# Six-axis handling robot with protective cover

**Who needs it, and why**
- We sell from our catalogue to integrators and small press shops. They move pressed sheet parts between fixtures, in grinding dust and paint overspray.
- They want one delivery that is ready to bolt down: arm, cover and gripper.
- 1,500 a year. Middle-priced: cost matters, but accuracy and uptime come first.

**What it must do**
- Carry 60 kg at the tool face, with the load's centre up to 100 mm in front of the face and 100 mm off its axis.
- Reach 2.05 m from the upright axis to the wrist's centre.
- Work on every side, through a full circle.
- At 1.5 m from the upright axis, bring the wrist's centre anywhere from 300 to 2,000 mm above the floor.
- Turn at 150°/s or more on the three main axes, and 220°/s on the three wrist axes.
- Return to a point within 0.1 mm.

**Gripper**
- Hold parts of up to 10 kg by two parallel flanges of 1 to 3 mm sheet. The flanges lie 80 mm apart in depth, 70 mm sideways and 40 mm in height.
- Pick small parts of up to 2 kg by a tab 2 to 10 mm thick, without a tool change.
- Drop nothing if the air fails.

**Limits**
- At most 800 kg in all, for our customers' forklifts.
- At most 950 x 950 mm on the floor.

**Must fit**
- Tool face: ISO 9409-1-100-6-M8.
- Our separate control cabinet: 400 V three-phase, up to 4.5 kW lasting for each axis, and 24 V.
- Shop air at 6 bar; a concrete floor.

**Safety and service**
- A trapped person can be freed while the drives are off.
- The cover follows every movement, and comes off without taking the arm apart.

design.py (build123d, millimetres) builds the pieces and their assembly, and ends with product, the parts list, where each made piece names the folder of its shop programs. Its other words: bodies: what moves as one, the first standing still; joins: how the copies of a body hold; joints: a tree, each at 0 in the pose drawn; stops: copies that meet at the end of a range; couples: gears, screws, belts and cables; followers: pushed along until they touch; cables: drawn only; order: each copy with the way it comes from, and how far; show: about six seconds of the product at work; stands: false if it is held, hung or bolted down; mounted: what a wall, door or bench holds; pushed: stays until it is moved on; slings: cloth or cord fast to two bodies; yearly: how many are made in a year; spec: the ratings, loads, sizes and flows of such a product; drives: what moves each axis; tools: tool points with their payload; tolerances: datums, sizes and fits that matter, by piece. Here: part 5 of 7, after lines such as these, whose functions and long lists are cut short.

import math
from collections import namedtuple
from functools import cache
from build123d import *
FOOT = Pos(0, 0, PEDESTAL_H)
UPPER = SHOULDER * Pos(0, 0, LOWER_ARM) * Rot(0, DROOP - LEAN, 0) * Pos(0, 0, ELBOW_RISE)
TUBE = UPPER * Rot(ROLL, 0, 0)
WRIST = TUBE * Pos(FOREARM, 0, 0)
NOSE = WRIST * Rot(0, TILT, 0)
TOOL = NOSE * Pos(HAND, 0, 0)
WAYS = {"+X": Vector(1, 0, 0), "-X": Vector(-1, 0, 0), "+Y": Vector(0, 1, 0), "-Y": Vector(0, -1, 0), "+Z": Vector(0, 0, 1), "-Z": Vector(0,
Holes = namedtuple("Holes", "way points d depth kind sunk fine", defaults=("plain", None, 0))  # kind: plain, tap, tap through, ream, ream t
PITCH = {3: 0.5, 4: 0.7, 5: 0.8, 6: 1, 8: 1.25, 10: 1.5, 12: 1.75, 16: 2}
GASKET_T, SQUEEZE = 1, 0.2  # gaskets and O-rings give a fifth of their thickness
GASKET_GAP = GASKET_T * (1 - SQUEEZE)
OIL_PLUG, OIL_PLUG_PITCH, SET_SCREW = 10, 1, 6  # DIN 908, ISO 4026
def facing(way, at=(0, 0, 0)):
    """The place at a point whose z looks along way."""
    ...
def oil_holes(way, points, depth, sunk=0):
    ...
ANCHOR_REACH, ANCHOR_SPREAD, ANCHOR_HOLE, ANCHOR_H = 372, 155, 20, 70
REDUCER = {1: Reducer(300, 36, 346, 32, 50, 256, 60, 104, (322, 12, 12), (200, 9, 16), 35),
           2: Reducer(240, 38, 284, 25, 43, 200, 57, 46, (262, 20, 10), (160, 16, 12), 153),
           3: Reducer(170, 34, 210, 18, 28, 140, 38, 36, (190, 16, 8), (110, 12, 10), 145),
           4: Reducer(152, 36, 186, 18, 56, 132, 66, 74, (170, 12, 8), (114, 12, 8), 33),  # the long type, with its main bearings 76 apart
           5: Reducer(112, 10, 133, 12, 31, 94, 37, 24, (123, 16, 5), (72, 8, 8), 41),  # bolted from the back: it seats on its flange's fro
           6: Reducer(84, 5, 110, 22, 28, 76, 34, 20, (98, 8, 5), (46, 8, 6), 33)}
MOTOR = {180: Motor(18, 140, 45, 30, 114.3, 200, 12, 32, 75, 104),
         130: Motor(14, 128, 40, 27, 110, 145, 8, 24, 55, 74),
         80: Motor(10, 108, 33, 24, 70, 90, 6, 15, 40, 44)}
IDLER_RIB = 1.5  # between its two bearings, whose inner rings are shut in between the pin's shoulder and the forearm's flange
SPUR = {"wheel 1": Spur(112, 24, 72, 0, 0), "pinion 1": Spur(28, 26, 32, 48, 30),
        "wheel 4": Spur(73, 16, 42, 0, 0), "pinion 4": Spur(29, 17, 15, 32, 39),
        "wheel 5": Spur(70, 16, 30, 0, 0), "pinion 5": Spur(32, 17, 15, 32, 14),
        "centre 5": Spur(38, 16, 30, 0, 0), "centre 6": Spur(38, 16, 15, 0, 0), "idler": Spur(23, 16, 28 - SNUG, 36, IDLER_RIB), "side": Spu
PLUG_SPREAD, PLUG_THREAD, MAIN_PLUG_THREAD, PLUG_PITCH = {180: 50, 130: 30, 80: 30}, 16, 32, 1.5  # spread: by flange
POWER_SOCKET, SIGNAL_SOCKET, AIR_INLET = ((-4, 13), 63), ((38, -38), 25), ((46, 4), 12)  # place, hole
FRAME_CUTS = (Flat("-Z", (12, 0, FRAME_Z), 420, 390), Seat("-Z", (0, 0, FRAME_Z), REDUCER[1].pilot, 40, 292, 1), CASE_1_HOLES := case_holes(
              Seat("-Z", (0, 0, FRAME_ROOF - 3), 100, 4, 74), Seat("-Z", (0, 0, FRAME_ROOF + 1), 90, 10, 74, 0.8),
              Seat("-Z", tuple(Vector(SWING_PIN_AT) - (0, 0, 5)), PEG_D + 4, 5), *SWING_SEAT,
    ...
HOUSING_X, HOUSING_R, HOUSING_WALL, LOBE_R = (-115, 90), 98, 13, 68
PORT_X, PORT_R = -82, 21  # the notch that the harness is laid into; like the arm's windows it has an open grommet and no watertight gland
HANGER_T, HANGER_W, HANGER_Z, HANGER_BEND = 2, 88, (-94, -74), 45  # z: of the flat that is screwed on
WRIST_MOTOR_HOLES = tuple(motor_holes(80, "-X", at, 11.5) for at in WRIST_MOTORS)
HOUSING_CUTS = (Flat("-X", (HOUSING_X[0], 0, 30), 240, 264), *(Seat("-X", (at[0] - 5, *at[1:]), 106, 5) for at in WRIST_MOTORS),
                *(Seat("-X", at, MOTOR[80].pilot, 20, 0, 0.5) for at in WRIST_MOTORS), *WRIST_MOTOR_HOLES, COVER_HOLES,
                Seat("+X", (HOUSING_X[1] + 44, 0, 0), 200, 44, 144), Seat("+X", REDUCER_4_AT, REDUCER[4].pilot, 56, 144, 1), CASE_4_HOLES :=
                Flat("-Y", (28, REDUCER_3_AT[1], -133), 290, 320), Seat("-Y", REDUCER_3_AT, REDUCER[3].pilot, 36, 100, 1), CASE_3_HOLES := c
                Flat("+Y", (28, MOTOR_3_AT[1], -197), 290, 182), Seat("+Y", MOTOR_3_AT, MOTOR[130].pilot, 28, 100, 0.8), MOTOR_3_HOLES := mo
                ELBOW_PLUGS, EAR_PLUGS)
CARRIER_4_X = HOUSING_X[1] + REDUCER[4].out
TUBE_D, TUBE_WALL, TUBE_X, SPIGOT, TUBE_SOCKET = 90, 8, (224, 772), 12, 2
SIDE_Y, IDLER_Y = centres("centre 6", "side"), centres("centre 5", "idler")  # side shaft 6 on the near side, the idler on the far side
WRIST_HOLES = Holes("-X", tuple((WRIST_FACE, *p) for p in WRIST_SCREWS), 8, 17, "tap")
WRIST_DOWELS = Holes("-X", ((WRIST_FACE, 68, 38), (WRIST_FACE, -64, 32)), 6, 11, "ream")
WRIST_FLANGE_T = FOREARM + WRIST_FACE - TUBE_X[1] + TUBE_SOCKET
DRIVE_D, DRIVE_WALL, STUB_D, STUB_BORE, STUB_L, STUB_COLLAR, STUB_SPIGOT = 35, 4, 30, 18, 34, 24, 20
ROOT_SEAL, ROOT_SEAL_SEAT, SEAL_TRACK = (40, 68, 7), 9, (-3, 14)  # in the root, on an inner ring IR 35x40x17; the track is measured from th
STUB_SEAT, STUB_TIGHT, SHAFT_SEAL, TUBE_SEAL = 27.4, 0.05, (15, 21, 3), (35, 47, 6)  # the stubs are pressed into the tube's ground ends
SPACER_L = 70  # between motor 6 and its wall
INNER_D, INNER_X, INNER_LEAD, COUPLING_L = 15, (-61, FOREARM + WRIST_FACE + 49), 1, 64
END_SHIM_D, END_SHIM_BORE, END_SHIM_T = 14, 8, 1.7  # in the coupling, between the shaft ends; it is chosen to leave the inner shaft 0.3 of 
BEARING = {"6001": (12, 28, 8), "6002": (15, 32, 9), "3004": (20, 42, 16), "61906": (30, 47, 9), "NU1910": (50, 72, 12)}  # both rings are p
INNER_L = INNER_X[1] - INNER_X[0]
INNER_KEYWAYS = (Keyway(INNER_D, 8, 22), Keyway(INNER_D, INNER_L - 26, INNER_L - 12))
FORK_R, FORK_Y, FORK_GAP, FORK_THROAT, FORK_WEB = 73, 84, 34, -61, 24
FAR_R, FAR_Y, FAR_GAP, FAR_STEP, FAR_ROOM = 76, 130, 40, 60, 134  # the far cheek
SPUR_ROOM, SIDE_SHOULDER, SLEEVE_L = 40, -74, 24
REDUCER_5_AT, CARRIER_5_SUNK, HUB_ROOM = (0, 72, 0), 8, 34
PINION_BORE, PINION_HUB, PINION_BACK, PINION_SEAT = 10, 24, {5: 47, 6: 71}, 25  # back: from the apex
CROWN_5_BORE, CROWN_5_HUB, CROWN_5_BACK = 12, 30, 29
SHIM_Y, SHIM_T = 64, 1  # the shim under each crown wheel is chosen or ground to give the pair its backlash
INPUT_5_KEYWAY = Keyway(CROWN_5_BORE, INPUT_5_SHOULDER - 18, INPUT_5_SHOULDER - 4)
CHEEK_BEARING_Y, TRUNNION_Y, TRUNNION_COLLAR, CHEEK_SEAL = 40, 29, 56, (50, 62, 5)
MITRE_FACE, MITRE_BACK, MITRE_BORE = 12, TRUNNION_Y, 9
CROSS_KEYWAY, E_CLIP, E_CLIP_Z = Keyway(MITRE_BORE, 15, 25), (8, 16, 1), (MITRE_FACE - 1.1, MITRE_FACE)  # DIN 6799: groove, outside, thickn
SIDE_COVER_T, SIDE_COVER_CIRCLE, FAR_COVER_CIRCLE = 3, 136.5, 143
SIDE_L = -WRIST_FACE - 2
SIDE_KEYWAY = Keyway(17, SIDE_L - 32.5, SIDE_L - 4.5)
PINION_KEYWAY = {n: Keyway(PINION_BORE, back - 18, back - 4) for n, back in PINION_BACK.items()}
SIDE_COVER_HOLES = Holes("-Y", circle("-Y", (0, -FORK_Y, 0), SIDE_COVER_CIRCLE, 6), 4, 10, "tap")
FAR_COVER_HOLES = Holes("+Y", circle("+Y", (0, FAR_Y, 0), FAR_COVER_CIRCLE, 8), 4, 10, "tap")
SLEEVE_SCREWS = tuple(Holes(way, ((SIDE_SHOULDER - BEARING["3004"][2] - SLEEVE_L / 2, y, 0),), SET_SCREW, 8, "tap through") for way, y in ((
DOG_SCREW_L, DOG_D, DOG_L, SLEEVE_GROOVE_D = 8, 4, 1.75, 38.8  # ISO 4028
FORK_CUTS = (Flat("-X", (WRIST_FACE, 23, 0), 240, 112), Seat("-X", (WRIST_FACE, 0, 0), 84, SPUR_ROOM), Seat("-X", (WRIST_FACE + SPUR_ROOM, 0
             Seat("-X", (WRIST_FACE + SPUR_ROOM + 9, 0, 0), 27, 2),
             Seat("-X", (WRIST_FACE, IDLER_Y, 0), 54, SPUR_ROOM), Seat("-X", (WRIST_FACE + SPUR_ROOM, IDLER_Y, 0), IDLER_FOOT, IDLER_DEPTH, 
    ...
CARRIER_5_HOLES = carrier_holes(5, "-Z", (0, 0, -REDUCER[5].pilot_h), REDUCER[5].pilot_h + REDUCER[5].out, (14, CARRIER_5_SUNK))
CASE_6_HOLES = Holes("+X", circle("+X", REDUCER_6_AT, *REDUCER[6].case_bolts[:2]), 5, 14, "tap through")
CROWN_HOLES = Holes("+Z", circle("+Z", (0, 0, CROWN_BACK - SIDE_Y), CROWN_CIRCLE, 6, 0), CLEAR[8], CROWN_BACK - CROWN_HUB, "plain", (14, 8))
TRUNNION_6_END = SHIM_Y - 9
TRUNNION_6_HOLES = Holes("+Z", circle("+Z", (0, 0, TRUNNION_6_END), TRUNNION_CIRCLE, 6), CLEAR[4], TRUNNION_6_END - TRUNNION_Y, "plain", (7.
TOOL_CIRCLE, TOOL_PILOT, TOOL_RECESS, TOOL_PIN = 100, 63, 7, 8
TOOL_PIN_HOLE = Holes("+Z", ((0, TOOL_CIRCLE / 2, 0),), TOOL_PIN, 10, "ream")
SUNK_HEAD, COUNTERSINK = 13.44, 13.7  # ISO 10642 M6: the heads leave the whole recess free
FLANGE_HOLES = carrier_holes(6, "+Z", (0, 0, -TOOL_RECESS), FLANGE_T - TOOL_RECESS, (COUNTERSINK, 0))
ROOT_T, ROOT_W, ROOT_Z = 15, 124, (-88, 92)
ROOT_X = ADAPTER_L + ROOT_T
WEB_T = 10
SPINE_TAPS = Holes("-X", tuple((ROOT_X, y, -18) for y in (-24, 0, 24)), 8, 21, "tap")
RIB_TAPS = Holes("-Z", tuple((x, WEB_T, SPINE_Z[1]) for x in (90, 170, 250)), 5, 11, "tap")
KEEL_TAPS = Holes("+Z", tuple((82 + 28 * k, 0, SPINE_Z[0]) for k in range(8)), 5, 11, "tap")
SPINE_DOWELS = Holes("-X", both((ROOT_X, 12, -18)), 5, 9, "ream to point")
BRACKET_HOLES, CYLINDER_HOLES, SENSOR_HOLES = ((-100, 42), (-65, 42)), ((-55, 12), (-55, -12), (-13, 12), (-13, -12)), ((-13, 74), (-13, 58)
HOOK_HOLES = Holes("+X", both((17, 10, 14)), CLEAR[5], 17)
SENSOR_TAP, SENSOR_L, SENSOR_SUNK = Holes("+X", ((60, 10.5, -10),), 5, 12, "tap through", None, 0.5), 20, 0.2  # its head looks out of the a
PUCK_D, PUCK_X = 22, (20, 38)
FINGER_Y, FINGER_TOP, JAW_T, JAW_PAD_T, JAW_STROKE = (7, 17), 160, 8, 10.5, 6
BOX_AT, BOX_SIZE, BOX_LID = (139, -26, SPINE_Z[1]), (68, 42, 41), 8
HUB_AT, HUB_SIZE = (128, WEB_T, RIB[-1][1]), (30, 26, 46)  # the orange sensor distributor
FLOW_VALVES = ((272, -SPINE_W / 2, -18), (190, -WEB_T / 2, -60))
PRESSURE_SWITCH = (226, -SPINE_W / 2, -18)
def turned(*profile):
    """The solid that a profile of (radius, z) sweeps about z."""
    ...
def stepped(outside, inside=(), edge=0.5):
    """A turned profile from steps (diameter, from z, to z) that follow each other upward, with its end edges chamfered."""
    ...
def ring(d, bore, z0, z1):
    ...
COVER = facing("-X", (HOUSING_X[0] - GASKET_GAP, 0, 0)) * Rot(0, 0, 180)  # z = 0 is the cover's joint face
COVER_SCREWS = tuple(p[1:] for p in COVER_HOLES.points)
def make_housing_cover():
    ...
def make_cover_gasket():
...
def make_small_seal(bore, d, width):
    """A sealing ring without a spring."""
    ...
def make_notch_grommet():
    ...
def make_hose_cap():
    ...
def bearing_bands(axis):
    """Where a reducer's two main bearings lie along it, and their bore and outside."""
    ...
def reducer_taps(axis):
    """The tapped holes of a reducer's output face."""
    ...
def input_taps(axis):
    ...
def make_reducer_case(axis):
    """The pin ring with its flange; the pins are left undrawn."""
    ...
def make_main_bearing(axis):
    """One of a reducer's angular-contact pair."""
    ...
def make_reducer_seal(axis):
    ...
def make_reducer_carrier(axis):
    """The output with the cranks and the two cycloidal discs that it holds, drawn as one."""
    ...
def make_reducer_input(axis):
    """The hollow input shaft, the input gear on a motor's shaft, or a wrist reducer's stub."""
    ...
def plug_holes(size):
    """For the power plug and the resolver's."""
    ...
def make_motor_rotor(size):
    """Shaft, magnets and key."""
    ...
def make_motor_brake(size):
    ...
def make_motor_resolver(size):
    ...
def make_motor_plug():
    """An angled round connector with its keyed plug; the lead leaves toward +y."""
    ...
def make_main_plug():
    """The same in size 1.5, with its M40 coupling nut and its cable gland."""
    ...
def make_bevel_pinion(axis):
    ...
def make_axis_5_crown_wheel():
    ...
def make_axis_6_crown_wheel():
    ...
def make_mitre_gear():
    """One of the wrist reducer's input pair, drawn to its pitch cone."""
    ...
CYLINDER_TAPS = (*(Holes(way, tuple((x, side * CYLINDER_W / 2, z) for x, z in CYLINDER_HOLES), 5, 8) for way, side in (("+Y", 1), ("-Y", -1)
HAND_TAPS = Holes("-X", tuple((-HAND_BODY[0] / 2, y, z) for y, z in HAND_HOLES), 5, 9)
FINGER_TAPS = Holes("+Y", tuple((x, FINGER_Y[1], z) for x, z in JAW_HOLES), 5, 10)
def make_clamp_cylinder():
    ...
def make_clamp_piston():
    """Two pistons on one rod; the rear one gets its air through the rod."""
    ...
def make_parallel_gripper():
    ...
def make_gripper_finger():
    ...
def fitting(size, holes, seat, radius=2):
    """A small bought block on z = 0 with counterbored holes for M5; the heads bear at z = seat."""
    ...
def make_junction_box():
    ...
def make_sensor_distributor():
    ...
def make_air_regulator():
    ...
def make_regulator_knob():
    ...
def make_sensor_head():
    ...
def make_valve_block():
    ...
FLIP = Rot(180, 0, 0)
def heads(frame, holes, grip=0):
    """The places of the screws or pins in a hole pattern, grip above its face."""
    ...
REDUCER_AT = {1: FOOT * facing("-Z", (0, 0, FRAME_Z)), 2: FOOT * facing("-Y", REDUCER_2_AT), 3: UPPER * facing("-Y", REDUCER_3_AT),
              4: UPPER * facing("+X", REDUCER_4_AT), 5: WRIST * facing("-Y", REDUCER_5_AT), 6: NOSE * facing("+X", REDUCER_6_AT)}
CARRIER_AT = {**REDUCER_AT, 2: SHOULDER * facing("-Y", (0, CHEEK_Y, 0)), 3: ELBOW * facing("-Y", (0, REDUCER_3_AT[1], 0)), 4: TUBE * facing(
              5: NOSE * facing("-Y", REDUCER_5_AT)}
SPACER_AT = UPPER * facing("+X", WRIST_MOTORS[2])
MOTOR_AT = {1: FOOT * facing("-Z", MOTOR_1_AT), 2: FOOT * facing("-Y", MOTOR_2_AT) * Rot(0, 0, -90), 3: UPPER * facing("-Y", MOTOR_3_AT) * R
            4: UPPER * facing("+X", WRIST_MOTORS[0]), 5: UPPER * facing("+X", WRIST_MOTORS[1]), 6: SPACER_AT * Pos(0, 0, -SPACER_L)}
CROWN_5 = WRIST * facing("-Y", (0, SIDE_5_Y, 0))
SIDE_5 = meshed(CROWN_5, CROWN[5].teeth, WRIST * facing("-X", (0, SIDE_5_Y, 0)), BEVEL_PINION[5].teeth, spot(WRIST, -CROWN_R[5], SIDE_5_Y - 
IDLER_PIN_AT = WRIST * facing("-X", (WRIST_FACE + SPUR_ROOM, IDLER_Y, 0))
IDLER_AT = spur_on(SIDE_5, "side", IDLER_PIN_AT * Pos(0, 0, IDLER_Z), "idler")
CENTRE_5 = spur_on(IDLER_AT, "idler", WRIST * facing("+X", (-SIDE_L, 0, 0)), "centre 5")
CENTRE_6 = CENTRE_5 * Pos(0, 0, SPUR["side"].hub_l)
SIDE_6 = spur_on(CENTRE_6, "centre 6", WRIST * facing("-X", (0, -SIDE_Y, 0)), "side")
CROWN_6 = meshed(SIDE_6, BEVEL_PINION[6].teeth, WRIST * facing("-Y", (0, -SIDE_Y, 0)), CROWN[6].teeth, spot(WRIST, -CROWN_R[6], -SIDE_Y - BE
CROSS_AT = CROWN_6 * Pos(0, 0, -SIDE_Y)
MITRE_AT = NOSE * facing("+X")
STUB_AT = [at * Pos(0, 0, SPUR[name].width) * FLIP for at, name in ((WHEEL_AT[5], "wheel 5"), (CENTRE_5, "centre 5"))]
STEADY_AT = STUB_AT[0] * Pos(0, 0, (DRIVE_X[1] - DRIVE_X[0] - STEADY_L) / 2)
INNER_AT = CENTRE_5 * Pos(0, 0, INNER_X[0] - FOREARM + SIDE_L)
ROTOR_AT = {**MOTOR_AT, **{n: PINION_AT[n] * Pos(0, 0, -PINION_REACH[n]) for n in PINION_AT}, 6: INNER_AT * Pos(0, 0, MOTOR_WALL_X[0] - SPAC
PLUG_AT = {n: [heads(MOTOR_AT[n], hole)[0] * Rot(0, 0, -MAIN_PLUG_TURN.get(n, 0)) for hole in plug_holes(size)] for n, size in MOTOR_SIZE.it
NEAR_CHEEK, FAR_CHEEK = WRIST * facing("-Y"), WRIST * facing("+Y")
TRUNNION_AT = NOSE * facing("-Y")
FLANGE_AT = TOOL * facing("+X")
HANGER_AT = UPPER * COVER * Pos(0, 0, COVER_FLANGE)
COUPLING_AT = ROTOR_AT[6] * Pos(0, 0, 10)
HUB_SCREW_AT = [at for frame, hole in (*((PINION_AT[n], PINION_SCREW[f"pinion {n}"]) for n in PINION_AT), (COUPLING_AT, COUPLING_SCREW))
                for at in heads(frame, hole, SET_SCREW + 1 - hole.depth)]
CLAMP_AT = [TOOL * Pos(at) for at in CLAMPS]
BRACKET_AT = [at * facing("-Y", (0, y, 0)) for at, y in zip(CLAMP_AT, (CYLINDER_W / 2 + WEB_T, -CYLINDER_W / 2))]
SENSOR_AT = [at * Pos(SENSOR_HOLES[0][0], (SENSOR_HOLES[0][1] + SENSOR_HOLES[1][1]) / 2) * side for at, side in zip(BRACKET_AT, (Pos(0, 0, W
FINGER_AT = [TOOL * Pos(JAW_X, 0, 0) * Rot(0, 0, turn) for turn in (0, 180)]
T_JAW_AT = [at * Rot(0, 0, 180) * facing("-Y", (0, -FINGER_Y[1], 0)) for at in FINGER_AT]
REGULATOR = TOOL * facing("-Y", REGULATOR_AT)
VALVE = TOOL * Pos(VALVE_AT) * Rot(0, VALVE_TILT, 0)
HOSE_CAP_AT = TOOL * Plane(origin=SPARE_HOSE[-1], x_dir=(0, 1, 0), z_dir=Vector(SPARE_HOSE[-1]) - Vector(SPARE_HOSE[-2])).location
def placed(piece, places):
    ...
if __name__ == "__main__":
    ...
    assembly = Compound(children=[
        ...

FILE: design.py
        *placed(make_motor_rotor(80), [ROTOR_AT[n] for n in (4, 5, 6)]),  # Wrist motor rotor
        *placed(make_motor_brake(80), [MOTOR_AT[n] for n in (4, 5, 6)]),  # Wrist motor brake
        *placed(make_motor_resolver(80), [MOTOR_AT[n] for n in (4, 5, 6)]),  # Wrist motor resolver
        SPACER_AT * make_motor_spacer(),  # Motor spacer-1
        COUPLING_AT * make_shaft_coupling(),  # Shaft coupling-1
        ROTOR_AT[6] * Pos(0, 0, MOTOR[80].shaft_l) * ring(END_SHIM_D, END_SHIM_BORE, 0, END_SHIM_T),  # End shim-1
        *placed(make_set_screw(), HUB_SCREW_AT),  # Hub set screw
        *placed(make_cap_screw(12, 35), heads(FOOT, MOTOR_1_HOLES, MOTOR[180].flange_h) + heads(FOOT, MOTOR_2_HOLES, MOTOR[180].flange_h)),  # Main motor screw
        *placed(make_cap_screw(8, 30), heads(UPPER, MOTOR_3_HOLES, MOTOR[130].flange_h)),  # Elbow motor screw
        *placed(make_cap_screw(6, 20), [at for holes in WRIST_MOTOR_HOLES[:2] for at in heads(UPPER, holes, MOTOR[80].flange_h)]),  # Wrist motor screw
        *placed(make_cap_screw(6, 90), heads(UPPER, WRIST_MOTOR_HOLES[2], SPACER_L + MOTOR[80].flange_h)),  # Long motor screw
        *placed(make_main_plug(), [PLUG_AT[n][0] for n in (1, 2)]),  # Main power plug
        *placed(make_motor_plug(), [PLUG_AT[n][0] for n in (3, 4, 5, 6)]),  # Motor power plug
        *placed(make_motor_plug(), [at[1] for at in PLUG_AT.values()]),  # Resolver plug
        UPPER * COVER * Pos(0, 0, -GASKET_T) * make_cover_gasket(),  # Cover gasket-1
        UPPER * COVER * make_housing_cover(),  # Housing cover-1
        HANGER_AT * make_harness_hanger(),  # Harness hanger-1
        *placed(make_cap_screw(6, 20), [HANGER_AT * Pos(*p, HANGER_T * (p in COVER_SCREWS[-2:])) for p in COVER_SCREWS]),  # Cover screw
        UPPER * Pos(PORT_X, 0, -HOUSING_R) * make_notch_grommet(),  # Notch grommet-1
        TUBE * facing("+X", (CARRIER_4_X, 0, 0)) * make_forearm_root(),  # Forearm root-1
        *placed(make_cap_screw(8, 30), heads(TUBE * facing("+X", (CARRIER_4_X, 0, 0)), ROOT_HOLES)),  # Carrier 4 screw
        TUBE * facing("+X", (TUBE_X[0], 0, 0)) * make_forearm_tube(),  # Forearm tube-1
        TUBE * facing("+X", (TUBE_X[1] - TUBE_SOCKET, 0, 0)) * make_forearm_flange(),  # Forearm flange-1
        STUB_AT[0] * Pos(0, 0, STUB_L + STUB_COLLAR) * make_drive_tube(),  # Drive tube-1
        TUBE * facing("+X", (CARRIER_4_X, 0, 0)) * turned(*stepped([(ROOT_SEAL[0], *SEAL_TRACK)], [(DRIVE_D, *SEAL_TRACK)], 0.8)),  # Seal track-1
        TUBE * facing("+X", (CARRIER_4_X + ROOT_SEAL_SEAT - ROOT_SEAL[2], 0, 0)) * make_lip_seal(ROOT_SEAL[0] - 0.4, *ROOT_SEAL[1:]),  # Root seal-1
        *placed(make_drive_stub(), STUB_AT),  # Drive stub
        *placed(make_key(STUB_D), STUB_AT),  # Tube key
        *placed(make_gear_spacer(), STUB_AT),  # Gear spacer
        STUB_AT[1] * Pos(0, 0, GEAR_SPACER_Z[1] - TUBE_SEAL[2] - 0.4) * make_lip_seal(*TUBE_SEAL),  # Tube seal-1
        *placed(make_small_seal(*SHAFT_SEAL), [at * Pos(0, 0, STUB_END - 4) for at in STUB_AT]),  # Shaft seal
        *placed(make_bearing_ring("61906", False), [at * Pos(0, 0, STUB_L - BEARING["61906"][2]) for at in STUB_AT]),  # Tube bearing inner ring
        *placed(make_bearing_ring("61906", True), [at * Pos(0, 0, STUB_L - BEARING["61906"][2]) for at in STUB_AT]),  # Tube bearing outer ring
        *placed(make_circlip(), [at * Pos(0, 0, CLIP_Z[0]) for at in STUB_AT]),  # Circlip
        STEADY_AT * make_steady_bush(),  # Steady bush-1
        STEADY_AT * Pos(0, 0, 1) * make_needle_bearing(),  # Steady bearing-1
        INNER_AT * make_inner_shaft(),  # Inner shaft-1
        *placed(make_key(INNER_D), [INNER_AT * Pos(0, 0, slot.start) for slot in INNER_KEYWAYS]),  # Shaft key
        INNER_AT * Pos(0, 0, INNER_L - BEARING["6002"][2]) * make_bearing_ring("6002", False),  # Shaft bearing inner ring-1
        INNER_AT * Pos(0, 0, INNER_L - BEARING["6002"][2]) * make_bearing_ring("6002", True),  # Shaft bearing outer ring-1
        CENTRE_5 * make_axis_5_centre_gear(),  # Axis 5 centre gear-1
        CENTRE_6 * make_axis_6_centre_gear(),  # Axis 6 centre gear-1
        CENTRE_6 * Pos(0, 0, SPUR["centre 6"].width) * ring(20, INNER_D + 0.1, 0, SHIM_T),  # Shaft shim-1
        WRIST * make_wrist_fork(),  # Wrist fork-1
        *placed(make_cap_screw(8, 35), heads(WRIST, WRIST_HOLES, WRIST_FLANGE_T)),  # Wrist screw
        *placed(make_dowel(6, 18), heads(WRIST, WRIST_DOWELS, -9)),  # Wrist dowel
        IDLER_PIN_AT * make_idler_pin(),  # Idler pin-1
        IDLER_AT * make_idler_gear(),  # Idler gear-1
        *placed(make_bearing_ring("6001", False), [IDLER_AT * Pos(0, 0, z) for z in (-IDLER_RIB, BEARING["6001"][2])]),  # Idler bearing inner ring
        *placed(make_bearing_ring("6001", True), [IDLER_AT * Pos(0, 0, z) for z in (-IDLER_RIB, BEARING["6001"][2])]),  # Idler bearing outer ring
        *placed(ring(18, BEARING["6001"][0] + 0.1, 0, IDLER_RIB), [IDLER_AT * Pos(0, 0, z) for z in (BEARING["6001"][2] - IDLER_RIB, SPUR["idler"].width)]),  # Idler washer
        SIDE_5 * make_axis_5_side_shaft(),  # Axis 5 side shaft-1
        SIDE_6 * make_axis_6_side_shaft(),  # Axis 6 side shaft-1
        SIDE_5 * make_bevel_pinion(5),  # Axis 5 bevel pinion-1
        SIDE_6 * make_bevel_pinion(6),  # Axis 6 bevel pinion-1
        *placed(make_key(PINION_BORE), [at * Pos(0, 0, PINION_KEYWAY[n].start) for n, at in ((5, SIDE_5), (6, SIDE_6))]),  # Pinion key
        *placed(make_bearing_ring("3004", False), [at * Pos(0, 0, z - SIDE_SHOULDER) for z in (0, BEARING["3004"][2] + SLEEVE_L) for at in (SIDE_5, SIDE_6)]),  # Side bearing inner ring
        *placed(make_bearing_ring("3004", True), [at * Pos(0, 0, z - SIDE_SHOULDER) for z in (0, BEARING["3004"][2] + SLEEVE_L) for at in (SIDE_5, SIDE_6)]),  # Side bearing outer ring
        *placed(make_bearing_sleeve(), [at * Pos(0, 0, BEARING["3004"][2] - SIDE_SHOULDER) for at in (SIDE_5, SIDE_6)]),  # Bearing sleeve
        *placed(make_dog_screw(), [at for holes in SLEEVE_SCREWS for at in heads(WRIST, holes, SIDE_Y + SLEEVE_GROOVE_D / 2 + DOG_SCREW_L - FORK_Y)]),  # Sleeve set screw
        *placed(make_key(SIDE_KEYWAY.shaft), [at * Pos(0, 0, SIDE_KEYWAY.start) for at in (SIDE_5, SIDE_6)]),  # Side key
        *placed(make_side_gear(), (SIDE_5 * Pos(0, 0, SIDE_L - SPUR["side"].width), SIDE_6 * Pos(0, 0, SIDE_L - SPUR["side"].hub_l) * FLIP)),  # Side gear
        CROWN_5 * make_axis_5_crown_wheel(),  # Axis 5 crown wheel-1
        CROWN_5 * Pos(0, 0, CROWN_5_BACK) * ring(18, CROWN_5_BORE + 0.1, 0, SHIM_T),  # Input shim-1
        REDUCER_AT[5] * Pos(0, 0, INPUT_5_KEYWAY.start) * make_key(CROWN_5_BORE),  # Input key-1
        REDUCER_AT[5] * make_reducer_case(5),  # Reducer 5 case-1
        *placed(make_main_bearing(5), [REDUCER_AT[5] * Pos(0, 0, z) for z in bearing_bands(5)[0]]),  # Reducer 5 main bearing
        REDUCER_AT[5] * Pos(0, 0, REDUCER[5].nose_h - bearing_bands(5)[1] // 2 - 1) * make_reducer_seal(5),  # Reducer 5 lip seal-1
        CARRIER_AT[5] * make_reducer_carrier(5),  # Reducer 5 carrier-1
        REDUCER_AT[5] * make_reducer_input(5),  # Reducer 5 input-1
        *placed(make_cap_screw(5, 20), heads(WRIST, CASE_5_HOLES, REDUCER[5].flange_h)),  # Case 5 screw

        *placed(make_cap_screw(8, 50), heads(CARRIER_AT[5], CARRIER_5_HOLES, -CARRIER_5_SUNK)),  # Carrier 5 screw
        FAR_CHEEK * Pos(0, 0, FAR_Y) * make_reducer_gasket(),  # Reducer gasket-1
        FAR_CHEEK * Pos(0, 0, FAR_Y + GASKET_GAP) * make_reducer_cover(),  # Reducer cover-1
        CROWN_6 * make_axis_6_crown_wheel(),  # Axis 6 crown wheel-1
        CROWN_6 * Pos(0, 0, SHIM_Y - SIDE_Y) * make_crown_shim(),  # Crown shim-1
        NEAR_CHEEK * Pos(0, 0, CHEEK_BEARING_Y - 0.5) * FLIP * make_lip_seal(*CHEEK_SEAL),  # Cheek seal-1
        *placed(make_cap_screw(8, 18), heads(CROWN_6, CROWN_HOLES, -CROWN_HOLES.sunk[1])),  # Crown 6 screw
        NEAR_CHEEK * Pos(0, 0, CHEEK_BEARING_Y) * make_bearing_ring("NU1910", False),  # Cheek bearing inner ring-1
        NEAR_CHEEK * Pos(0, 0, CHEEK_BEARING_Y) * make_bearing_ring("NU1910", True),  # Cheek bearing outer ring-1
        TRUNNION_AT * make_hollow_trunnion(),  # Hollow trunnion-1
        *placed(make_cap_screw(4, 30), heads(TRUNNION_AT, TRUNNION_6_HOLES, -TRUNNION_6_HOLES.sunk[1])),  # Trunnion screw
        CROSS_AT * make_cross_shaft(),  # Cross shaft-1
        CROSS_AT * make_cross_spacer(),  # Cross spacer-1
        CROSS_AT * Pos(0, 0, CROSS_KEYWAY.start) * make_key(MITRE_BORE),  # Cross key-1
        TRUNNION_AT * Pos(0, 0, MITRE_FACE - E_CLIP[2]) * Rot(0, 0, 180) * make_e_clip(),  # Cross clip-1
        *placed(make_bearing_ring("6001", False), [TRUNNION_AT * Pos(0, 0, z) for z in (TRUNNION_Y, TRUNNION_6_END - BEARING["6001"][2])]),  # Cross bearing inner ring
        *placed(make_bearing_ring("6001", True), [TRUNNION_AT * Pos(0, 0, z) for z in (TRUNNION_Y, TRUNNION_6_END - BEARING["6001"][2])]),  # Cross bearing outer ring
        *placed(make_mitre_gear(), (CROSS_AT, MITRE_AT)),  # Mitre gear
        NEAR_CHEEK * Pos(0, 0, FORK_Y) * make_wrist_gasket(),  # Wrist gasket-1
        NEAR_CHEEK * Pos(0, 0, FORK_Y + GASKET_GAP) * make_wrist_cover(),  # Wrist cover-1
        *placed(make_button_screw(4, 12), [at for holes in (SIDE_COVER_HOLES, FAR_COVER_HOLES) for at in heads(WRIST, holes, GASKET_GAP + SIDE_COVER_T)]),  # Wrist cover screw
        NOSE * make_tilt_housing(),  # Tilt housing-1
        REDUCER_AT[6] * make_reducer_case(6),  # Reducer 6 case-1
        *placed(make_main_bearing(6), [REDUCER_AT[6] * Pos(0, 0, z) for z in bearing_bands(6)[0]]),  # Reducer 6 main bearing
        REDUCER_AT[6] * Pos(0, 0, REDUCER[6].nose_h - bearing_bands(6)[1] // 2 - 1) * make_reducer_seal(6),  # Reducer 6 lip seal-1
        CARRIER_AT[6] * make_reducer_carrier(6),  # Reducer 6 carrier-1
        REDUCER_AT[6] * make_reducer_input(6),  # Reducer 6 input-1
        *placed(make_cap_screw(5, 30), heads(NOSE, CASE_6_HOLES, REDUCER[6].flange_h)),  # Case 6 screw
        FLANGE_AT * make_tool_flange(),  # Tool flange-1
        *placed(make_sunk_screw(16), heads(FLANGE_AT, FLANGE_HOLES, (SUNK_HEAD - COUNTERSINK) / 2)),  # Flange screw
        *placed(make_dowel(TOOL_PIN, 18), heads(FLANGE_AT, TOOL_PIN_HOLE, -9)),  # Tool dowel
        FLANGE_AT * make_gripper_adapter(),  # Gripper adapter-1
        *placed(make_dowel(ADAPTER_DOWEL, 18), heads(FLANGE_AT, ADAPTER_DOWELS, -9)),  # Adapter dowel
        TOOL * make_root_plate(),  # Root plate-1
        *placed(make_cap_screw(8, 70), [TOOL * facing("+X", p) for p in TOOL_SCREWS]),  # Tool screw
        TOOL * make_gripper_spine(),  # Gripper spine-1
        *placed(make_cap_screw(8, 25), heads(TOOL, SPINE_TAPS, ROOT_T - 8)),  # Spine screw
        *placed(make_dowel(SPINE_DOWELS.d, 16), heads(TOOL, SPINE_DOWELS, -8)),  # Spine dowel
        *placed(make_cap_screw(5, 20), heads(TOOL, WEB_SCREWS, -WEB_SCREWS.sunk[1])),  # Web screw
        TOOL * make_gripper_rib(),  # Gripper rib-1
        *placed(make_cap_screw(5, 30), heads(TOOL, RIB_TAPS, 20) + heads(TOOL, BOX_SCREWS)),  # Rib screw
        TOOL * make_gripper_keel(),  # Gripper keel-1
        *placed(make_cap_screw(5, 30), heads(TOOL, KEEL_TAPS, 20)),  # Keel screw
        *placed(make_clamp_bracket(), BRACKET_AT),  # Clamp bracket
        *placed(make_cap_screw(8, 18), [at * Pos(*p) * side for at, side in zip(BRACKET_AT, (Pos(0, 0, WEB_T), FLIP)) for p in BRACKET_HOLES]),  # Bracket screw
        *placed(make_clamp_cylinder(), CLAMP_AT),  # Clamp cylinder
        *placed(make_clamp_piston(), [at * facing("+X") for at in CLAMP_AT]),  # Clamp piston
        *placed(make_cap_screw(5, 16), [place for at, taps in zip(CLAMP_AT, CYLINDER_TAPS) for place in heads(at, taps, WEB_T)]),  # Cylinder screw
        *placed(make_fixed_jaw(), CLAMP_AT),  # Fixed jaw
        *placed(make_cap_screw(5, 25), [place for at in CLAMP_AT for place in heads(at, HOOK_HOLES)]),  # Fixed jaw screw
        *placed(make_moving_jaw(), [at * facing("+X", (PUCK_X[0], 0, 0)) for at in CLAMP_AT]),  # Moving jaw
        *placed(fitting((34, 40, 12), ((0, -8), (0, 8)), 8, 3), SENSOR_AT),  # Part sensor
        *placed(make_cap_screw(5, 16), [at * Pos(0, y, 8) for at in SENSOR_AT for y in (-8, 8)]),  # Sensor screw
        *placed(make_sensor_head(), [place for at in CLAMP_AT for place in heads(at, SENSOR_TAP, SENSOR_SUNK - SENSOR_TAP.depth)]),  # Sensor head
        *placed(make_nut(SENSOR_TAP.d, 7, 2.5), [place for at in CLAMP_AT for place in heads(at, SENSOR_TAP)]),  # Sensor nut
        TOOL * facing("+X", (ROOT_X, 0, 0)) * make_side_plate(),  # Side plate-1
        FINGER_AT[0] * make_parallel_gripper(),  # Parallel gripper-1
        *placed(make_gripper_finger(), FINGER_AT),  # Gripper finger
        *placed(make_cap_screw(5, 30), heads(TOOL, HAND_SCREWS)),  # Gripper screw
        *placed(make_t_jaw(), T_JAW_AT),  # T jaw
        *placed(make_jaw_pad(), [at * Pos(0, 0, -JAW_PAD_T) for at in T_JAW_AT]),  # Jaw pad
        *placed(make_cap_screw(5, 14), [place for at in T_JAW_AT for place in heads(at, T_JAW_HOLES, -T_JAW_HOLES.sunk[1])]),  # Jaw screw
        TOOL * Pos(BOX_AT) * make_junction_box(),  # Junction box-1
        TOOL * Pos(HUB_AT) * make_sensor_distributor(),  # Sensor distributor-1
        REGULATOR * make_air_regulator(),  # Air regulator-1
        REGULATOR * facing("+Y", (-6, 22, 20)) * make_regulator_knob(),  # Regulator knob-1
        *placed(fitting((34, 18, 26), ((0, 0),), 20, 4), [TOOL * facing("-Y", at) for at in FLOW_VALVES] + heads(TOOL, FAR_TAP)),  # Flow valve
        TOOL * facing("-Y", PRESSURE_SWITCH) * fitting((22, 16, 26), ((0, 0),), 20, 4),  # Pressure switch-1
        *placed(make_cap_screw(5, 30), heads(TOOL, EDGE_TAPS, 20) + heads(TOOL, KEEL_CUTS[2], 20) + heads(TOOL, HUB_TAPS, 20) + heads(TOOL, FAR_TAP, 20)),  # Fitting screw
        VALVE * make_valve_block(),  # Valve block-1
        HOSE_CAP_AT * make_hose_cap(),  # Hose cap-1
    ])


# ======== Product
S235, S355, C45, CRMO = "mild steel S235", "structural steel S355", "steel C45", "alloy steel 42CrMo4"
IRON, A356, ALU, NBR = "ductile iron", "aluminium A356", "aluminium 6061-T6", "rubber NBR"
BLUE, PAINT, SILVER, GREY, BLACK, ORANGE = "#1c5ca0 paint", "#e4e4dc paint", "aluminium", "#7c7e80 paint", "blackened steel", "#f04e1c fabric"
STRETCH_TAPE = "sew-on elastic loop tape with hook tabs, 100 % stretch"
UNITS = {"reducer 1": "hollow two-stage cycloidal reducer, size 200C, ratio 35, 1960 N m, tilting moment 8820 N m",
         "reducer 2": "two-stage cycloidal reducer, size 320, ratio 153, 3136 N m, tilting moment 7056 N m",
         "reducer 3": "two-stage cycloidal reducer, size 125, ratio 145, 1225 N m, tilting moment 3430 N m",
         "reducer 4": "hollow two-stage cycloidal reducer, size 35C long, with spread main bearings, ratio 33, 350 N m, tilting moment 2000 N m",
         "reducer 5": "two-stage cycloidal reducer, size 25, through-bolt output, ratio 41, 245 N m, tilting moment 784 N m",
         "reducer 6": "right-angle cycloidal reducer with its mitre input pair, size 110, ratio 33, 122 N m, tilting moment 740 N m",
         "bevels 5": "spiral bevel gear pair, module 2, 15 and 30 teeth, case-hardened and ground, with finished bores",
         "bevels 6": "spiral bevel gear pair, module 2, 15 and 60 teeth, case-hardened and ground, with finished bores",
         "motor 180": "AC servo motor 400 V 4.5 kW, 24 N m, 4500 rpm, flange 180, with shaft seal, resolver and 24 V holding brake 36 N m",
         "motor 130": "AC servo motor 400 V 2.5 kW, 10 N m, 4500 rpm, flange 130, with shaft seal, resolver and 24 V holding brake 16 N m",
         "motor 80": "AC servo motor 400 V 1 kW, 3.3 N m, 5000 rpm, flange 80, with shaft seal, resolver and 24 V holding brake 4.5 N m",
         "cylinder": "pneumatic tandem clamp cylinder, two pistons, bore 32, stroke 15, double acting, 800 N at 6 bar, 6 mm push-in, with position switches",
         "gripper": "pneumatic parallel gripper cylinder, bore 32, with second piston of bore 28, stroke 6 a finger, 317 N a finger at 6 bar, 6 mm push-in, with position switches",
         "regulator": "air pressure regulator, 0.5 to 8 bar, push-in ports: 8 mm in, 6 mm out"}


def made(name, material, finish, **more):
    return {name: {"folder": name.lower().replace(" ", "_"), "material": material, "finish": finish, **more}}


def bought(name, what, **more):
    return {name: {"bought": what, **more}}


def threads(*patterns, male=False):
    return [{"male": male, "d": h.d, "pitch": h.fine or PITCH[h.d], "from": list(p), "to": list(Vector(p) - WAYS[h.way] * h.depth)} for h in patterns for p in h.points]


def bulkhead(connector, length=14, male=True):
    return [{"male": male, "d": connector[1], "pitch": 1.5, "from": [0, 0, 0], "to": [0, 0, length]}]


SENSOR_THREAD = SENSOR_TAP._replace(way="-Z", points=((0, 0, 0),), depth=SENSOR_L)
PLUG_THREADS = threads(Holes("+Z", ((0, 0, 0),), PLUG_THREAD, 6, fine=PLUG_PITCH), male=True)
PIECES = {
    **made("Suit skirt", "fabric", ORANGE),
    **made("Skirt flap", "fabric", ORANGE),
    **made("Suit shoulder", "fabric", ORANGE),
    **made("Suit hood", "fabric", ORANGE),
    **made("Suit sleeve", "fabric", ORANGE),
    **made("Wrist sleeve", "fabric", ORANGE),
    **made("Wrist cuff", "fabric", ORANGE),
    **bought("Skirt tape", "sew-on hook-and-loop tape, 25 mm", finish=ORANGE, material="fabric"),
    **bought("Shoulder tape", STRETCH_TAPE + ", 25 mm", finish=ORANGE, material="fabric"),
    **bought("Hood tape", STRETCH_TAPE + ", 25 mm", finish=ORANGE, material="fabric"),
    **bought("Sleeve tape", "sew-on hook-and-loop tape, 25 mm", finish=ORANGE, material="fabric"),
    **bought("Hood band", STRETCH_TAPE + ", 25 mm", finish=ORANGE, material="fabric"),
    **bought("Sleeve band", "sew-on hook-and-loop tape, 25 mm", finish=ORANGE, material="fabric"),
    **bought("Closure tape", STRETCH_TAPE + ", 20 mm", finish="#e6d6dc fabric", material="fabric"),
    **bought("Cuff tape", "sew-on hook-and-loop tape, 20 mm", finish="#e6d6dc fabric", material="fabric"),
    **bought("Cuff band", "sew-on elastic band, 6 mm", finish="#e6d6dc fabric", material="fabric"),
    **bought("Collar cord", "nylon piping cord, 3 mm", finish="white plastic", material="PA6", grams=11),
    **bought("Rim tape", "sew-on hook-and-loop strap, 50 mm", finish=ORANGE, material="fabric"),
    **made("Skirt hoop", S235, "zinc steel"),
    **made("Long stay", S235, "zinc steel"),
    **made("Short stay", S235, "zinc steel"),
    **bought("Suit pad", "hook-and-loop coin, 30 mm, self-adhesive hook and sew-on loop", finish="#e6d6dc fabric", material="fabric"),
    **bought("Cuff pad", "self-adhesive foam pad 30 x 16", finish="black rubber", material="foam"),
    **made("Floor plate", S235, BLUE),
    **made("Post", S235, BLUE),
    **made("Short rail", S235, BLUE),
    **made("Long rail", S235, BLUE),
    **made("Tall gusset", S235, BLUE),
    **made("Short gusset", S235, BLUE),
    **made("Levelling pad", S235, BLUE),
    **made("Top plate", S235, BLUE),
    **bought("Anchor stud", "bonded anchor M16x190, the part above the floor", finish="zinc steel", material="steel", grams=110, threads=threads(Holes("+Z", ((0, 0, ANCHOR_H),), 16, ANCHOR_H), male=True)),
    **bought("Anchor washer", "ISO7089 M16"),
    **bought("Anchor nut", "ISO4032 M16"),
    **made("Guide sleeve", C45, BLACK),
    **made("Base", IRON, PAINT),
    **bought("Foot screw", "ISO4762 M16x45", finish=BLACK),
    **made("Cable guard", C45, "steel"),
    **made("Stop pawl", CRMO, BLACK),
    **made("Pawl bush", C45, BLACK),
    **bought("Pawl screw", "ISO7380 M10x55", finish=BLACK),
    **made("Swing pin", CRMO, BLACK),
    **made("Plate gasket", NBR, "black rubber"),
    **made("Connector plate", S235, "zinc steel"),
    **made("Button membrane", NBR, "black rubber"),
    **made("Button guard", S235, "zinc steel"),
    **bought("Guard screw", "ISO7380 M4x10"),
    **bought("Plate screw", "ISO4762 M6x14", finish=BLACK),
    **bought("Power connector", "keyed power connector MIL-DTL-5015, insert 40-10, 500 V: 4 contacts 80 A, 9 contacts 46 A, 16 contacts 13 A, with angle plug", finish="zinc steel", material="aluminium", grams=620),
    **bought("Signal connector", "keyed signal connector M25, 19 poles, 60 V 8 A, with angle plug", finish="zinc steel", material="zinc", grams=130, threads=bulkhead(SIGNAL_SOCKET)),
    **bought("Air inlet", "push-in bulkhead elbow M12 for 8 mm hose", material="brass", finish="chrome", grams=30, threads=bulkhead(AIR_INLET)),
    **bought("Connector screw", "ISO7380 M4x8"),
    **bought("Signal connector nut", "brass lock nut M25x1.5", material="brass", threads=bulkhead(SIGNAL_SOCKET, 4, False)),
    **bought("Air inlet nut", "brass lock nut M12x1.5", material="brass", threads=bulkhead(AIR_INLET, 4, False)),
    **bought("Standoff", "STANDOFF M3x10"),
    **made("Measuring board", "FR4", "green plastic"),
    **made("Brake release board", "FR4", "green plastic"),
    **bought("Board screw", "ISO7380 M3x6"),
    **bought("Battery", "primary lithium backup battery 7.2 V 2.6 Ah in a holder, with fuse and protection diode", finish="black plastic", material="ABS", grams=60),
    **bought("Earth lug", "crimp ring terminal M6, 4 to 6 mm2", material="copper", grams=1),
    **bought("Earth washer", "serrated lock washer DIN 6798 A 6.4", material="steel", grams=0.4),
    **bought("Earth screw", "ISO7380 M6x10"),
    **bought("Panel screw", "ISO7380 M4x6"),
    **bought("Reducer 1 case", UNITS["reducer 1"], finish=BLACK, material="steel", grams=18200),
    **bought("Reducer 1 main bearing", UNITS["reducer 1"], material="steel", grams=1600),
    **bought("Reducer 1 lip seal", UNITS["reducer 1"], finish="black rubber", material="rubber FKM", grams=120),
    **bought("Reducer 1 carrier", UNITS["reducer 1"], material="steel", grams=27000, threads=threads(reducer_taps(1))),
    **bought("Reducer 1 input", UNITS["reducer 1"], material="steel", grams=2900, threads=threads(input_taps(1))),
    **bought("Carrier 1 screw", "ISO4762 M16x55", finish=BLACK),
    **bought("Case 1 screw", "ISO4762 M12x55", finish=BLACK),
    **made("Axis 1 wheel", CRMO, "steel"),
    **bought("Wheel 1 screw", "ISO4762 M6x30", finish=BLACK),
    **made("Axis 1 pinion", CRMO, "steel"),
    **made("Turning frame", IRON, PAINT),
    **bought("Guard seal", "radial shaft seal DIN 3760 A 68x90x10", finish="black rubber", material="rubber NBR", grams=40),
    **bought("Oil plug", "screw plug DIN 908 M10x1 with sealing ring", material="steel", grams=7, threads=threads(oil_holes("+Z", ((0, 0, 0),), 8), male=True)),
    **bought("Case 1 O-ring", "ORING 294x3", finish="black rubber", material=NBR),
    **bought("Case 2 O-ring", "ORING 234x3", finish="black rubber", material=NBR),
    **bought("Case 3 O-ring", "ORING 164x3", finish="black rubber", material=NBR),
    **bought("Case 4 O-ring", "ORING 146x3", finish="black rubber", material=NBR),
    **bought("Case 5 O-ring", "ORING 106x3", finish="black rubber", material=NBR),
    **bought("Case 6 O-ring", "ORING 87x1.5", finish="black rubber", material=NBR),
    **bought("Large carrier O-ring", "ORING 125x3", finish="black rubber", material=NBR),
    **bought("Small carrier O-ring", "ORING 85x3", finish="black rubber", material=NBR),
    **bought("Wrist carrier O-ring", "ORING 84x2", finish="black rubber", material=NBR),
    **bought("Carrier dowel", "ISO2338 6x12"),
    **bought("Main motor O-ring", "ORING 125x3", finish="black rubber", material=NBR),
    **bought("Elbow motor O-ring", "ORING 115x3", finish="black rubber", material=NBR),
    **bought("Wrist motor O-ring", "ORING 73x2", finish="black rubber", material=NBR),
    **bought("Spacer O-ring", "ORING 66x2", finish="black rubber", material=NBR),
    **bought("Main motor stator", UNITS["motor 180"], finish="black paint", material="steel", grams=13500),
    **bought("Main motor rotor", UNITS["motor 180"], material="steel", grams=6000, threads=threads(Holes("+Z", ((0, 0, MOTOR[180].shaft_l),), 8, 20))),
    **bought("Main motor brake", UNITS["motor 180"], finish="dark grey paint", material="steel", grams=3000),
    **bought("Main motor resolver", UNITS["motor 180"], finish="black paint", material="aluminium", grams=600, threads=threads(*plug_holes(180))),
    **bought("Reducer 2 case", UNITS["reducer 2"], finish=BLACK, material="steel", grams=12300),
    **bought("Reducer 2 main bearing", UNITS["reducer 2"], material="steel", grams=700),
    **bought("Reducer 2 lip seal", UNITS["reducer 2"], finish="black rubber", material="rubber FKM", grams=70),
    **bought("Reducer 2 carrier", UNITS["reducer 2"], material="steel", grams=21000, threads=threads(reducer_taps(2))),
    **bought("Reducer 2 input", UNITS["reducer 2"], material="steel", grams=550),
    **bought("Case 2 screw", "ISO4762 M10x45", finish=BLACK),
    **bought("Input gear screw", "ISO4762 M8x40", finish=BLACK),
    **made("Damper pin", CRMO, BLACK),
    **bought("Damper", "polyurethane buffer sleeve 35x56x28, 92 Shore A", finish="black rubber", material="TPU", grams=50),
    **bought("Shoulder damper", "polyurethane buffer sleeve 35x64x46, 92 Shore A", finish="black rubber", material="TPU", grams=125),
    **made("Lower arm", IRON, PAINT),
    **made("Stop peg", C45, BLACK),
    **made("Stop pin", C45, BLACK),
    **bought("Window grommet", "open rubber grommet 72/60", finish="black rubber", material="rubber EPDM", grams=28),
    **bought("Carrier 2 screw", "ISO4762 M12x45", finish=BLACK),
    **bought("Carrier 3 screw", "ISO4762 M10x35", finish=BLACK),
    **made("Shoulder cap", S235, PAINT),
    **made("Elbow cap", S235, PAINT),
    **made("Hatch cap", S235, PAINT),
    **bought("Cap screw", "ISO7380 M6x10"),
    **made("Harness clamp", "steel DC01", "zinc steel"),
    **bought("Frame clamp screw", "ISO7380 M6x12"),
    **bought("Clamp screw", "ISO7380 M6x14"),
    **bought("Base clamp screw", "ISO7380 M6x30"),
    **bought("Clamp nut", "ISO7040 M6"),
    **bought("Clamp insert", "slit rubber cable grommet 35x44x16, bore 22, 50 Shore A, self-adhesive", finish="black rubber", material="rubber EPDM", grams=21),
    **bought("Reducer 3 case", UNITS["reducer 3"], finish=BLACK, material="steel", grams=4600),
    **bought("Reducer 3 main bearing", UNITS["reducer 3"], material="steel", grams=270),
    **bought("Reducer 3 lip seal", UNITS["reducer 3"], finish="black rubber", material="rubber FKM", grams=35),
    **bought("Reducer 3 carrier", UNITS["reducer 3"], material="steel", grams=8200, threads=threads(reducer_taps(3))),
    **bought("Reducer 3 input", UNITS["reducer 3"], material="steel", grams=330),
    **bought("Elbow motor stator", UNITS["motor 130"], finish="black paint", material="steel", grams=6500),
    **bought("Elbow motor rotor", UNITS["motor 130"], material="steel", grams=2600, threads=threads(Holes("+Z", ((0, 0, MOTOR[130].shaft_l),), 8, 20))),
    **bought("Elbow motor brake", UNITS["motor 130"], finish="dark grey paint", material="steel", grams=1400),
    **bought("Elbow motor resolver", UNITS["motor 130"], finish="black paint", material="aluminium", grams=400, threads=threads(*plug_holes(130))),
    **made("Elbow housing", A356, PAINT),
    **bought("Case 3 screw", "ISO4762 M8x40", finish=BLACK),
    **bought("Reducer 4 case", UNITS["reducer 4"], finish=BLACK, material="steel", grams=4600),
    **bought("Reducer 4 main bearing", UNITS["reducer 4"], material="steel", grams=200),
    **bought("Reducer 4 lip seal", UNITS["reducer 4"], finish="black rubber", material="rubber FKM", grams=30),
    **bought("Reducer 4 carrier", UNITS["reducer 4"], material="steel", grams=6300, threads=threads(reducer_taps(4))),
    **bought("Reducer 4 input", UNITS["reducer 4"], material="steel", grams=1850, threads=threads(input_taps(4))),
    **bought("Case 4 screw", "ISO4762 M8x40", finish=BLACK),
    **made("Axis 4 wheel", CRMO, "steel"),
    **bought("Wheel 4 screw", "ISO4762 M5x16", finish=BLACK),
    **made("Axis 4 pinion", CRMO, "steel"),
    **made("Axis 5 wheel", CRMO, "steel"),
    **made("Axis 5 pinion", CRMO, "steel"),
    **bought("Wrist motor stator", UNITS["motor 80"], finish="black paint", material="steel", grams=2200),
    **bought("Wrist motor rotor", UNITS["motor 80"], material="steel", grams=800),
    **bought("Wrist motor brake", UNITS["motor 80"], finish="dark grey paint", material="steel", grams=600),
    **bought("Wrist motor resolver", UNITS["motor 80"], finish="black paint", material="aluminium", grams=200, threads=threads(*plug_holes(80))),
    **made("Motor spacer", ALU, "aluminium"),
    **made("Shaft coupling", C45, BLACK),
    **bought("End shim", "shim washer pack DIN 988 8x14x1.7", material="steel", grams=1.4),
    **bought("Hub set screw", "ISO4026 M6x6"),
    **bought("Main motor screw", "ISO4762 M12x35", finish=BLACK),
    **bought("Elbow motor screw", "ISO4762 M8x30", finish=BLACK),
    **bought("Wrist motor screw", "ISO4762 M6x20", finish=BLACK),
    **bought("Long motor screw", "ISO4762 M6x90", finish=BLACK),
    **bought("Main power plug", "keyed angle connector M40, size 1.5, for motor and brake, 630 V 70 A, cable 9 to 16 mm", finish="zinc steel", material="zinc", grams=380,
             threads=threads(Holes("+Z", ((0, 0, 0),), MAIN_PLUG_THREAD, 6, fine=PLUG_PITCH), male=True)),
    **bought("Motor power plug", "keyed angle connector for motor and brake, 630 V 30 A", finish="zinc steel", material="zinc", grams=70, threads=PLUG_THREADS),
    **bought("Resolver plug", "keyed angle connector for resolver, 8 poles", finish="green plastic", material="zinc", grams=60, threads=PLUG_THREADS),
    **made("Cover gasket", NBR, "black rubber"),
    **made("Housing cover", A356, PAINT),
    **made("Harness hanger", S355, "zinc steel"),
    **bought("Cover screw", "ISO4762 M6x20", finish=BLACK),
    **bought("Notch grommet", "slit rubber grommet 42/38 for a wall of 17", finish="black rubber", material="rubber EPDM", grams=11),
    **made("Forearm root", S355, PAINT),
    **bought("Carrier 4 screw", "ISO4762 M8x30", finish=BLACK),
    **made("Forearm tube", S355, PAINT),
    **made("Forearm flange", S355, PAINT),
    **made("Drive tube", S355, "steel"),
    **bought("Seal track", "hardened inner ring IR 35x40x17, plunge-ground for a shaft seal", material="steel", grams=39),
    **bought("Root seal", "radial shaft seal DIN 3760 A 40x68x7 FKM", finish="black rubber", material="rubber FKM", grams=24),
    **made("Drive stub", CRMO, "steel"),
    **bought("Tube key", "parallel key DIN 6885 B 8x7x16", material="steel", grams=7),
    **made("Gear spacer", C45, "steel"),
    **bought("Tube seal", "radial shaft seal DIN 3760 A 35x47x6", finish="black rubber", material=NBR, grams=7),
    **bought("Shaft seal", "radial shaft seal G 15x21x3", finish="black rubber", material=NBR, grams=1),
    **bought("Tube bearing inner ring", "sealed deep groove ball bearing 61906 2RS C3", material="steel", grams=18),
    **bought("Tube bearing outer ring", "sealed deep groove ball bearing 61906 2RS C3", material="steel", grams=31),
    **bought("Circlip", "retaining ring DIN 471 30x1.5", finish=BLACK, material="spring steel", grams=3, flexible=True),
    **made("Steady bush", C45, "steel"),
    **bought("Steady bearing", "drawn cup needle roller bearing HK 1516 2RS, greased for life", material="steel", grams=15),
    **made("Inner shaft", CRMO, "steel"),
    **bought("Shaft key", "parallel key DIN 6885 B 5x5x14", material="steel", grams=3),
    **bought("Shaft bearing inner ring", "open deep groove ball bearing 6002 C3", material="steel", grams=11),
    **bought("Shaft bearing outer ring", "open deep groove ball bearing 6002 C3", material="steel", grams=19),
    **made("Axis 5 centre gear", CRMO, "steel"),
    **made("Axis 6 centre gear", CRMO, "steel"),
    **bought("Shaft shim", "shim washer 15x20x1", material="steel", grams=1),
    **made("Wrist fork", IRON, PAINT),
    **bought("Wrist screw", "ISO4762 M8x35", finish=BLACK),
    **bought("Wrist dowel", "ISO2338 6x18"),
    **made("Idler pin", CRMO, "steel"),
    **made("Idler gear", CRMO, "steel"),
    **bought("Idler bearing inner ring", "open deep groove ball bearing 6001 C3", material="steel", grams=8),
    **bought("Idler bearing outer ring", "open deep groove ball bearing 6001 C3", material="steel", grams=13),
    **bought("Idler washer", "shim washer DIN 988 12x18x1.5", material="steel", grams=2),
    **made("Axis 5 side shaft", CRMO, "steel"),
    **made("Axis 6 side shaft", CRMO, "steel"),
    **bought("Axis 5 bevel pinion", UNITS["bevels 5"], material="steel", grams=90),
    **bought("Axis 6 bevel pinion", UNITS["bevels 6"], material="steel", grams=100),
    **bought("Pinion key", "parallel key DIN 6885 B 3x3x14", material="steel", grams=1),
    **bought("Side bearing inner ring", "open double-row angular-contact ball bearing 3004 C3", material="steel", grams=35),
    **bought("Side bearing outer ring", "open double-row angular-contact ball bearing 3004 C3", material="steel", grams=55),
    **made("Bearing sleeve", C45, "steel"),
    **bought("Sleeve set screw", "dog point set screw ISO 4028 M6x8", finish=BLACK, material="steel", grams=1, threads=threads(Holes("+Z", ((0, 0, 0),), SET_SCREW, DOG_SCREW_L - DOG_L), male=True)),
    **bought("Side key", "parallel key DIN 6885 B 5x5x28", material="steel", grams=5),
    **made("Side gear", CRMO, "steel"),
    **bought("Axis 5 crown wheel", UNITS["bevels 5"], material="steel", grams=190),
    **bought("Input shim", "shim washer DIN 988 12x18x1", material="steel", grams=1),
    **bought("Input key", "parallel key DIN 6885 B 4x4x14", material="steel", grams=2),
    **bought("Reducer 5 case", UNITS["reducer 5"], finish=BLACK, material="steel", grams=1150),
    **bought("Reducer 5 main bearing", UNITS["reducer 5"], material="steel", grams=80),
    **bought("Reducer 5 lip seal", UNITS["reducer 5"], finish="black rubber", material="rubber FKM", grams=12),
    **bought("Reducer 5 carrier", UNITS["reducer 5"], material="steel", grams=2000),
    **bought("Reducer 5 input", UNITS["reducer 5"], material="steel", grams=140),
    **bought("Case 5 screw", "ISO4762 M5x20", finish=BLACK),
    **bought("Carrier 5 screw", "ISO4762 M8x50", finish=BLACK),
    **made("Reducer gasket", NBR, "black rubber"),
    **made("Reducer cover", S235, PAINT),
    **bought("Axis 6 crown wheel", UNITS["bevels 6"], material="steel", grams=850),
    **made("Crown shim", "steel DC01", "steel"),
    **bought("Cheek seal", "radial shaft seal DIN 3760 A 50x62x5", finish="black rubber", material=NBR, grams=8),
    **bought("Crown 6 screw", "ISO4762 M8x18", finish=BLACK),
    **bought("Cheek bearing inner ring", "cylindrical roller bearing NU 1910 C3", material="steel", grams=50),
    **bought("Cheek bearing outer ring", "cylindrical roller bearing NU 1910 C3", material="steel", grams=82),
    **made("Hollow trunnion", CRMO, "steel"),

    **bought("Trunnion screw", "ISO4762 M4x30", finish=BLACK),
    **made("Cross shaft", CRMO, "steel"),
    **made("Cross spacer", C45, "steel"),
    **bought("Cross key", "parallel key DIN 6885 B 3x3x10", material="steel", grams=1),
    **bought("Cross clip", "DIN6799 8"),
    **bought("Cross bearing inner ring", "open deep groove ball bearing 6001 C3", material="steel", grams=8),
    **bought("Cross bearing outer ring", "open deep groove ball bearing 6001 C3", material="steel", grams=13),
    **bought("Mitre gear", UNITS["reducer 6"], material="steel", grams=28),
    **made("Wrist gasket", NBR, "black rubber"),
    **made("Wrist cover", S235, PAINT),
    **bought("Wrist cover screw", "ISO7380 M4x12"),
    **made("Tilt housing", IRON, PAINT),
    **bought("Reducer 6 case", UNITS["reducer 6"], finish=BLACK, material="steel", grams=1000),
    **bought("Reducer 6 main bearing", UNITS["reducer 6"], material="steel", grams=45),
    **bought("Reducer 6 lip seal", UNITS["reducer 6"], finish="black rubber", material="rubber FKM", grams=8),
    **bought("Reducer 6 carrier", UNITS["reducer 6"], material="steel", grams=1100, threads=threads(reducer_taps(6))),
    **bought("Reducer 6 input", UNITS["reducer 6"], material="steel", grams=220),
    **bought("Case 6 screw", "ISO4762 M5x30", finish=BLACK),
    **made("Tool flange", CRMO, BLACK),
    **bought("Flange screw", "ISO10642 M6x16", finish=BLACK),
    **bought("Tool dowel", "ISO2338 8x18"),
    **made("Gripper adapter", ALU, "#45464e paint"),
    **bought("Adapter dowel", "ISO2338 6x18"),
    **made("Root plate", ALU, SILVER),
    **bought("Tool screw", "ISO4762 M8x70", finish=BLACK),
    **made("Gripper spine", ALU, SILVER),
    **bought("Spine screw", "ISO4762 M8x25", finish=BLACK),
    **bought("Spine dowel", "ISO2338 5x16"),
    **bought("Web screw", "ISO4762 M5x20", finish=BLACK),
    **made("Gripper rib", ALU, GREY),
    **bought("Rib screw", "ISO4762 M5x30", finish=BLACK),
    **made("Gripper keel", ALU, SILVER),
    **bought("Keel screw", "ISO4762 M5x30", finish=BLACK),
    **made("Clamp bracket", ALU, GREY),
    **bought("Bracket screw", "ISO4762 M8x18", finish=BLACK),
    **bought("Clamp cylinder", UNITS["cylinder"], finish="#77746f paint", material="aluminium", grams=320, threads=threads(*CYLINDER_TAPS)),
    **bought("Clamp piston", UNITS["cylinder"], finish="chrome", material="steel", grams=110, threads=threads(Holes("-Z", ((0, 0, PUCK_X[0]),), 8, 8), male=True)),
    **bought("Cylinder screw", "ISO4762 M5x16", finish=BLACK),
    **made("Fixed jaw", C45, BLACK),
    **bought("Fixed jaw screw", "ISO4762 M5x25", finish=BLACK),
    **made("Moving jaw", C45, "zinc steel"),
    **bought("Part sensor", "amplifier of an inductive proximity sensor with separate head, 24 V PNP, flat housing", finish="black plastic", material="PBT", grams=35),
    **bought("Sensor screw", "ISO4762 M5x16", finish=BLACK),
    **bought("Sensor head", "inductive sensor head M5x0.5, flush, range 1.5 mm, with lead", material="stainless steel", grams=4, threads=threads(SENSOR_THREAD, male=True)),
    **bought("Sensor nut", "thin lock nut M5x0.5", material="stainless steel", grams=0.5, threads=threads(SENSOR_THREAD._replace(depth=2.5))),
    **made("Side plate", ALU, SILVER),
    **bought("Parallel gripper", UNITS["gripper"], finish="black paint", material="aluminium", grams=440, threads=threads(HAND_TAPS)),
    **bought("Gripper finger", UNITS["gripper"], finish=BLACK, material="steel", grams=80, threads=threads(FINGER_TAPS)),
    **bought("Gripper screw", "ISO4762 M5x30", finish=BLACK),
    **made("T jaw", ALU, SILVER),
    **made("Jaw pad", "phenolic laminate", "#8a6f5c plastic"),
    **bought("Jaw screw", "ISO4762 M5x14", finish=BLACK),
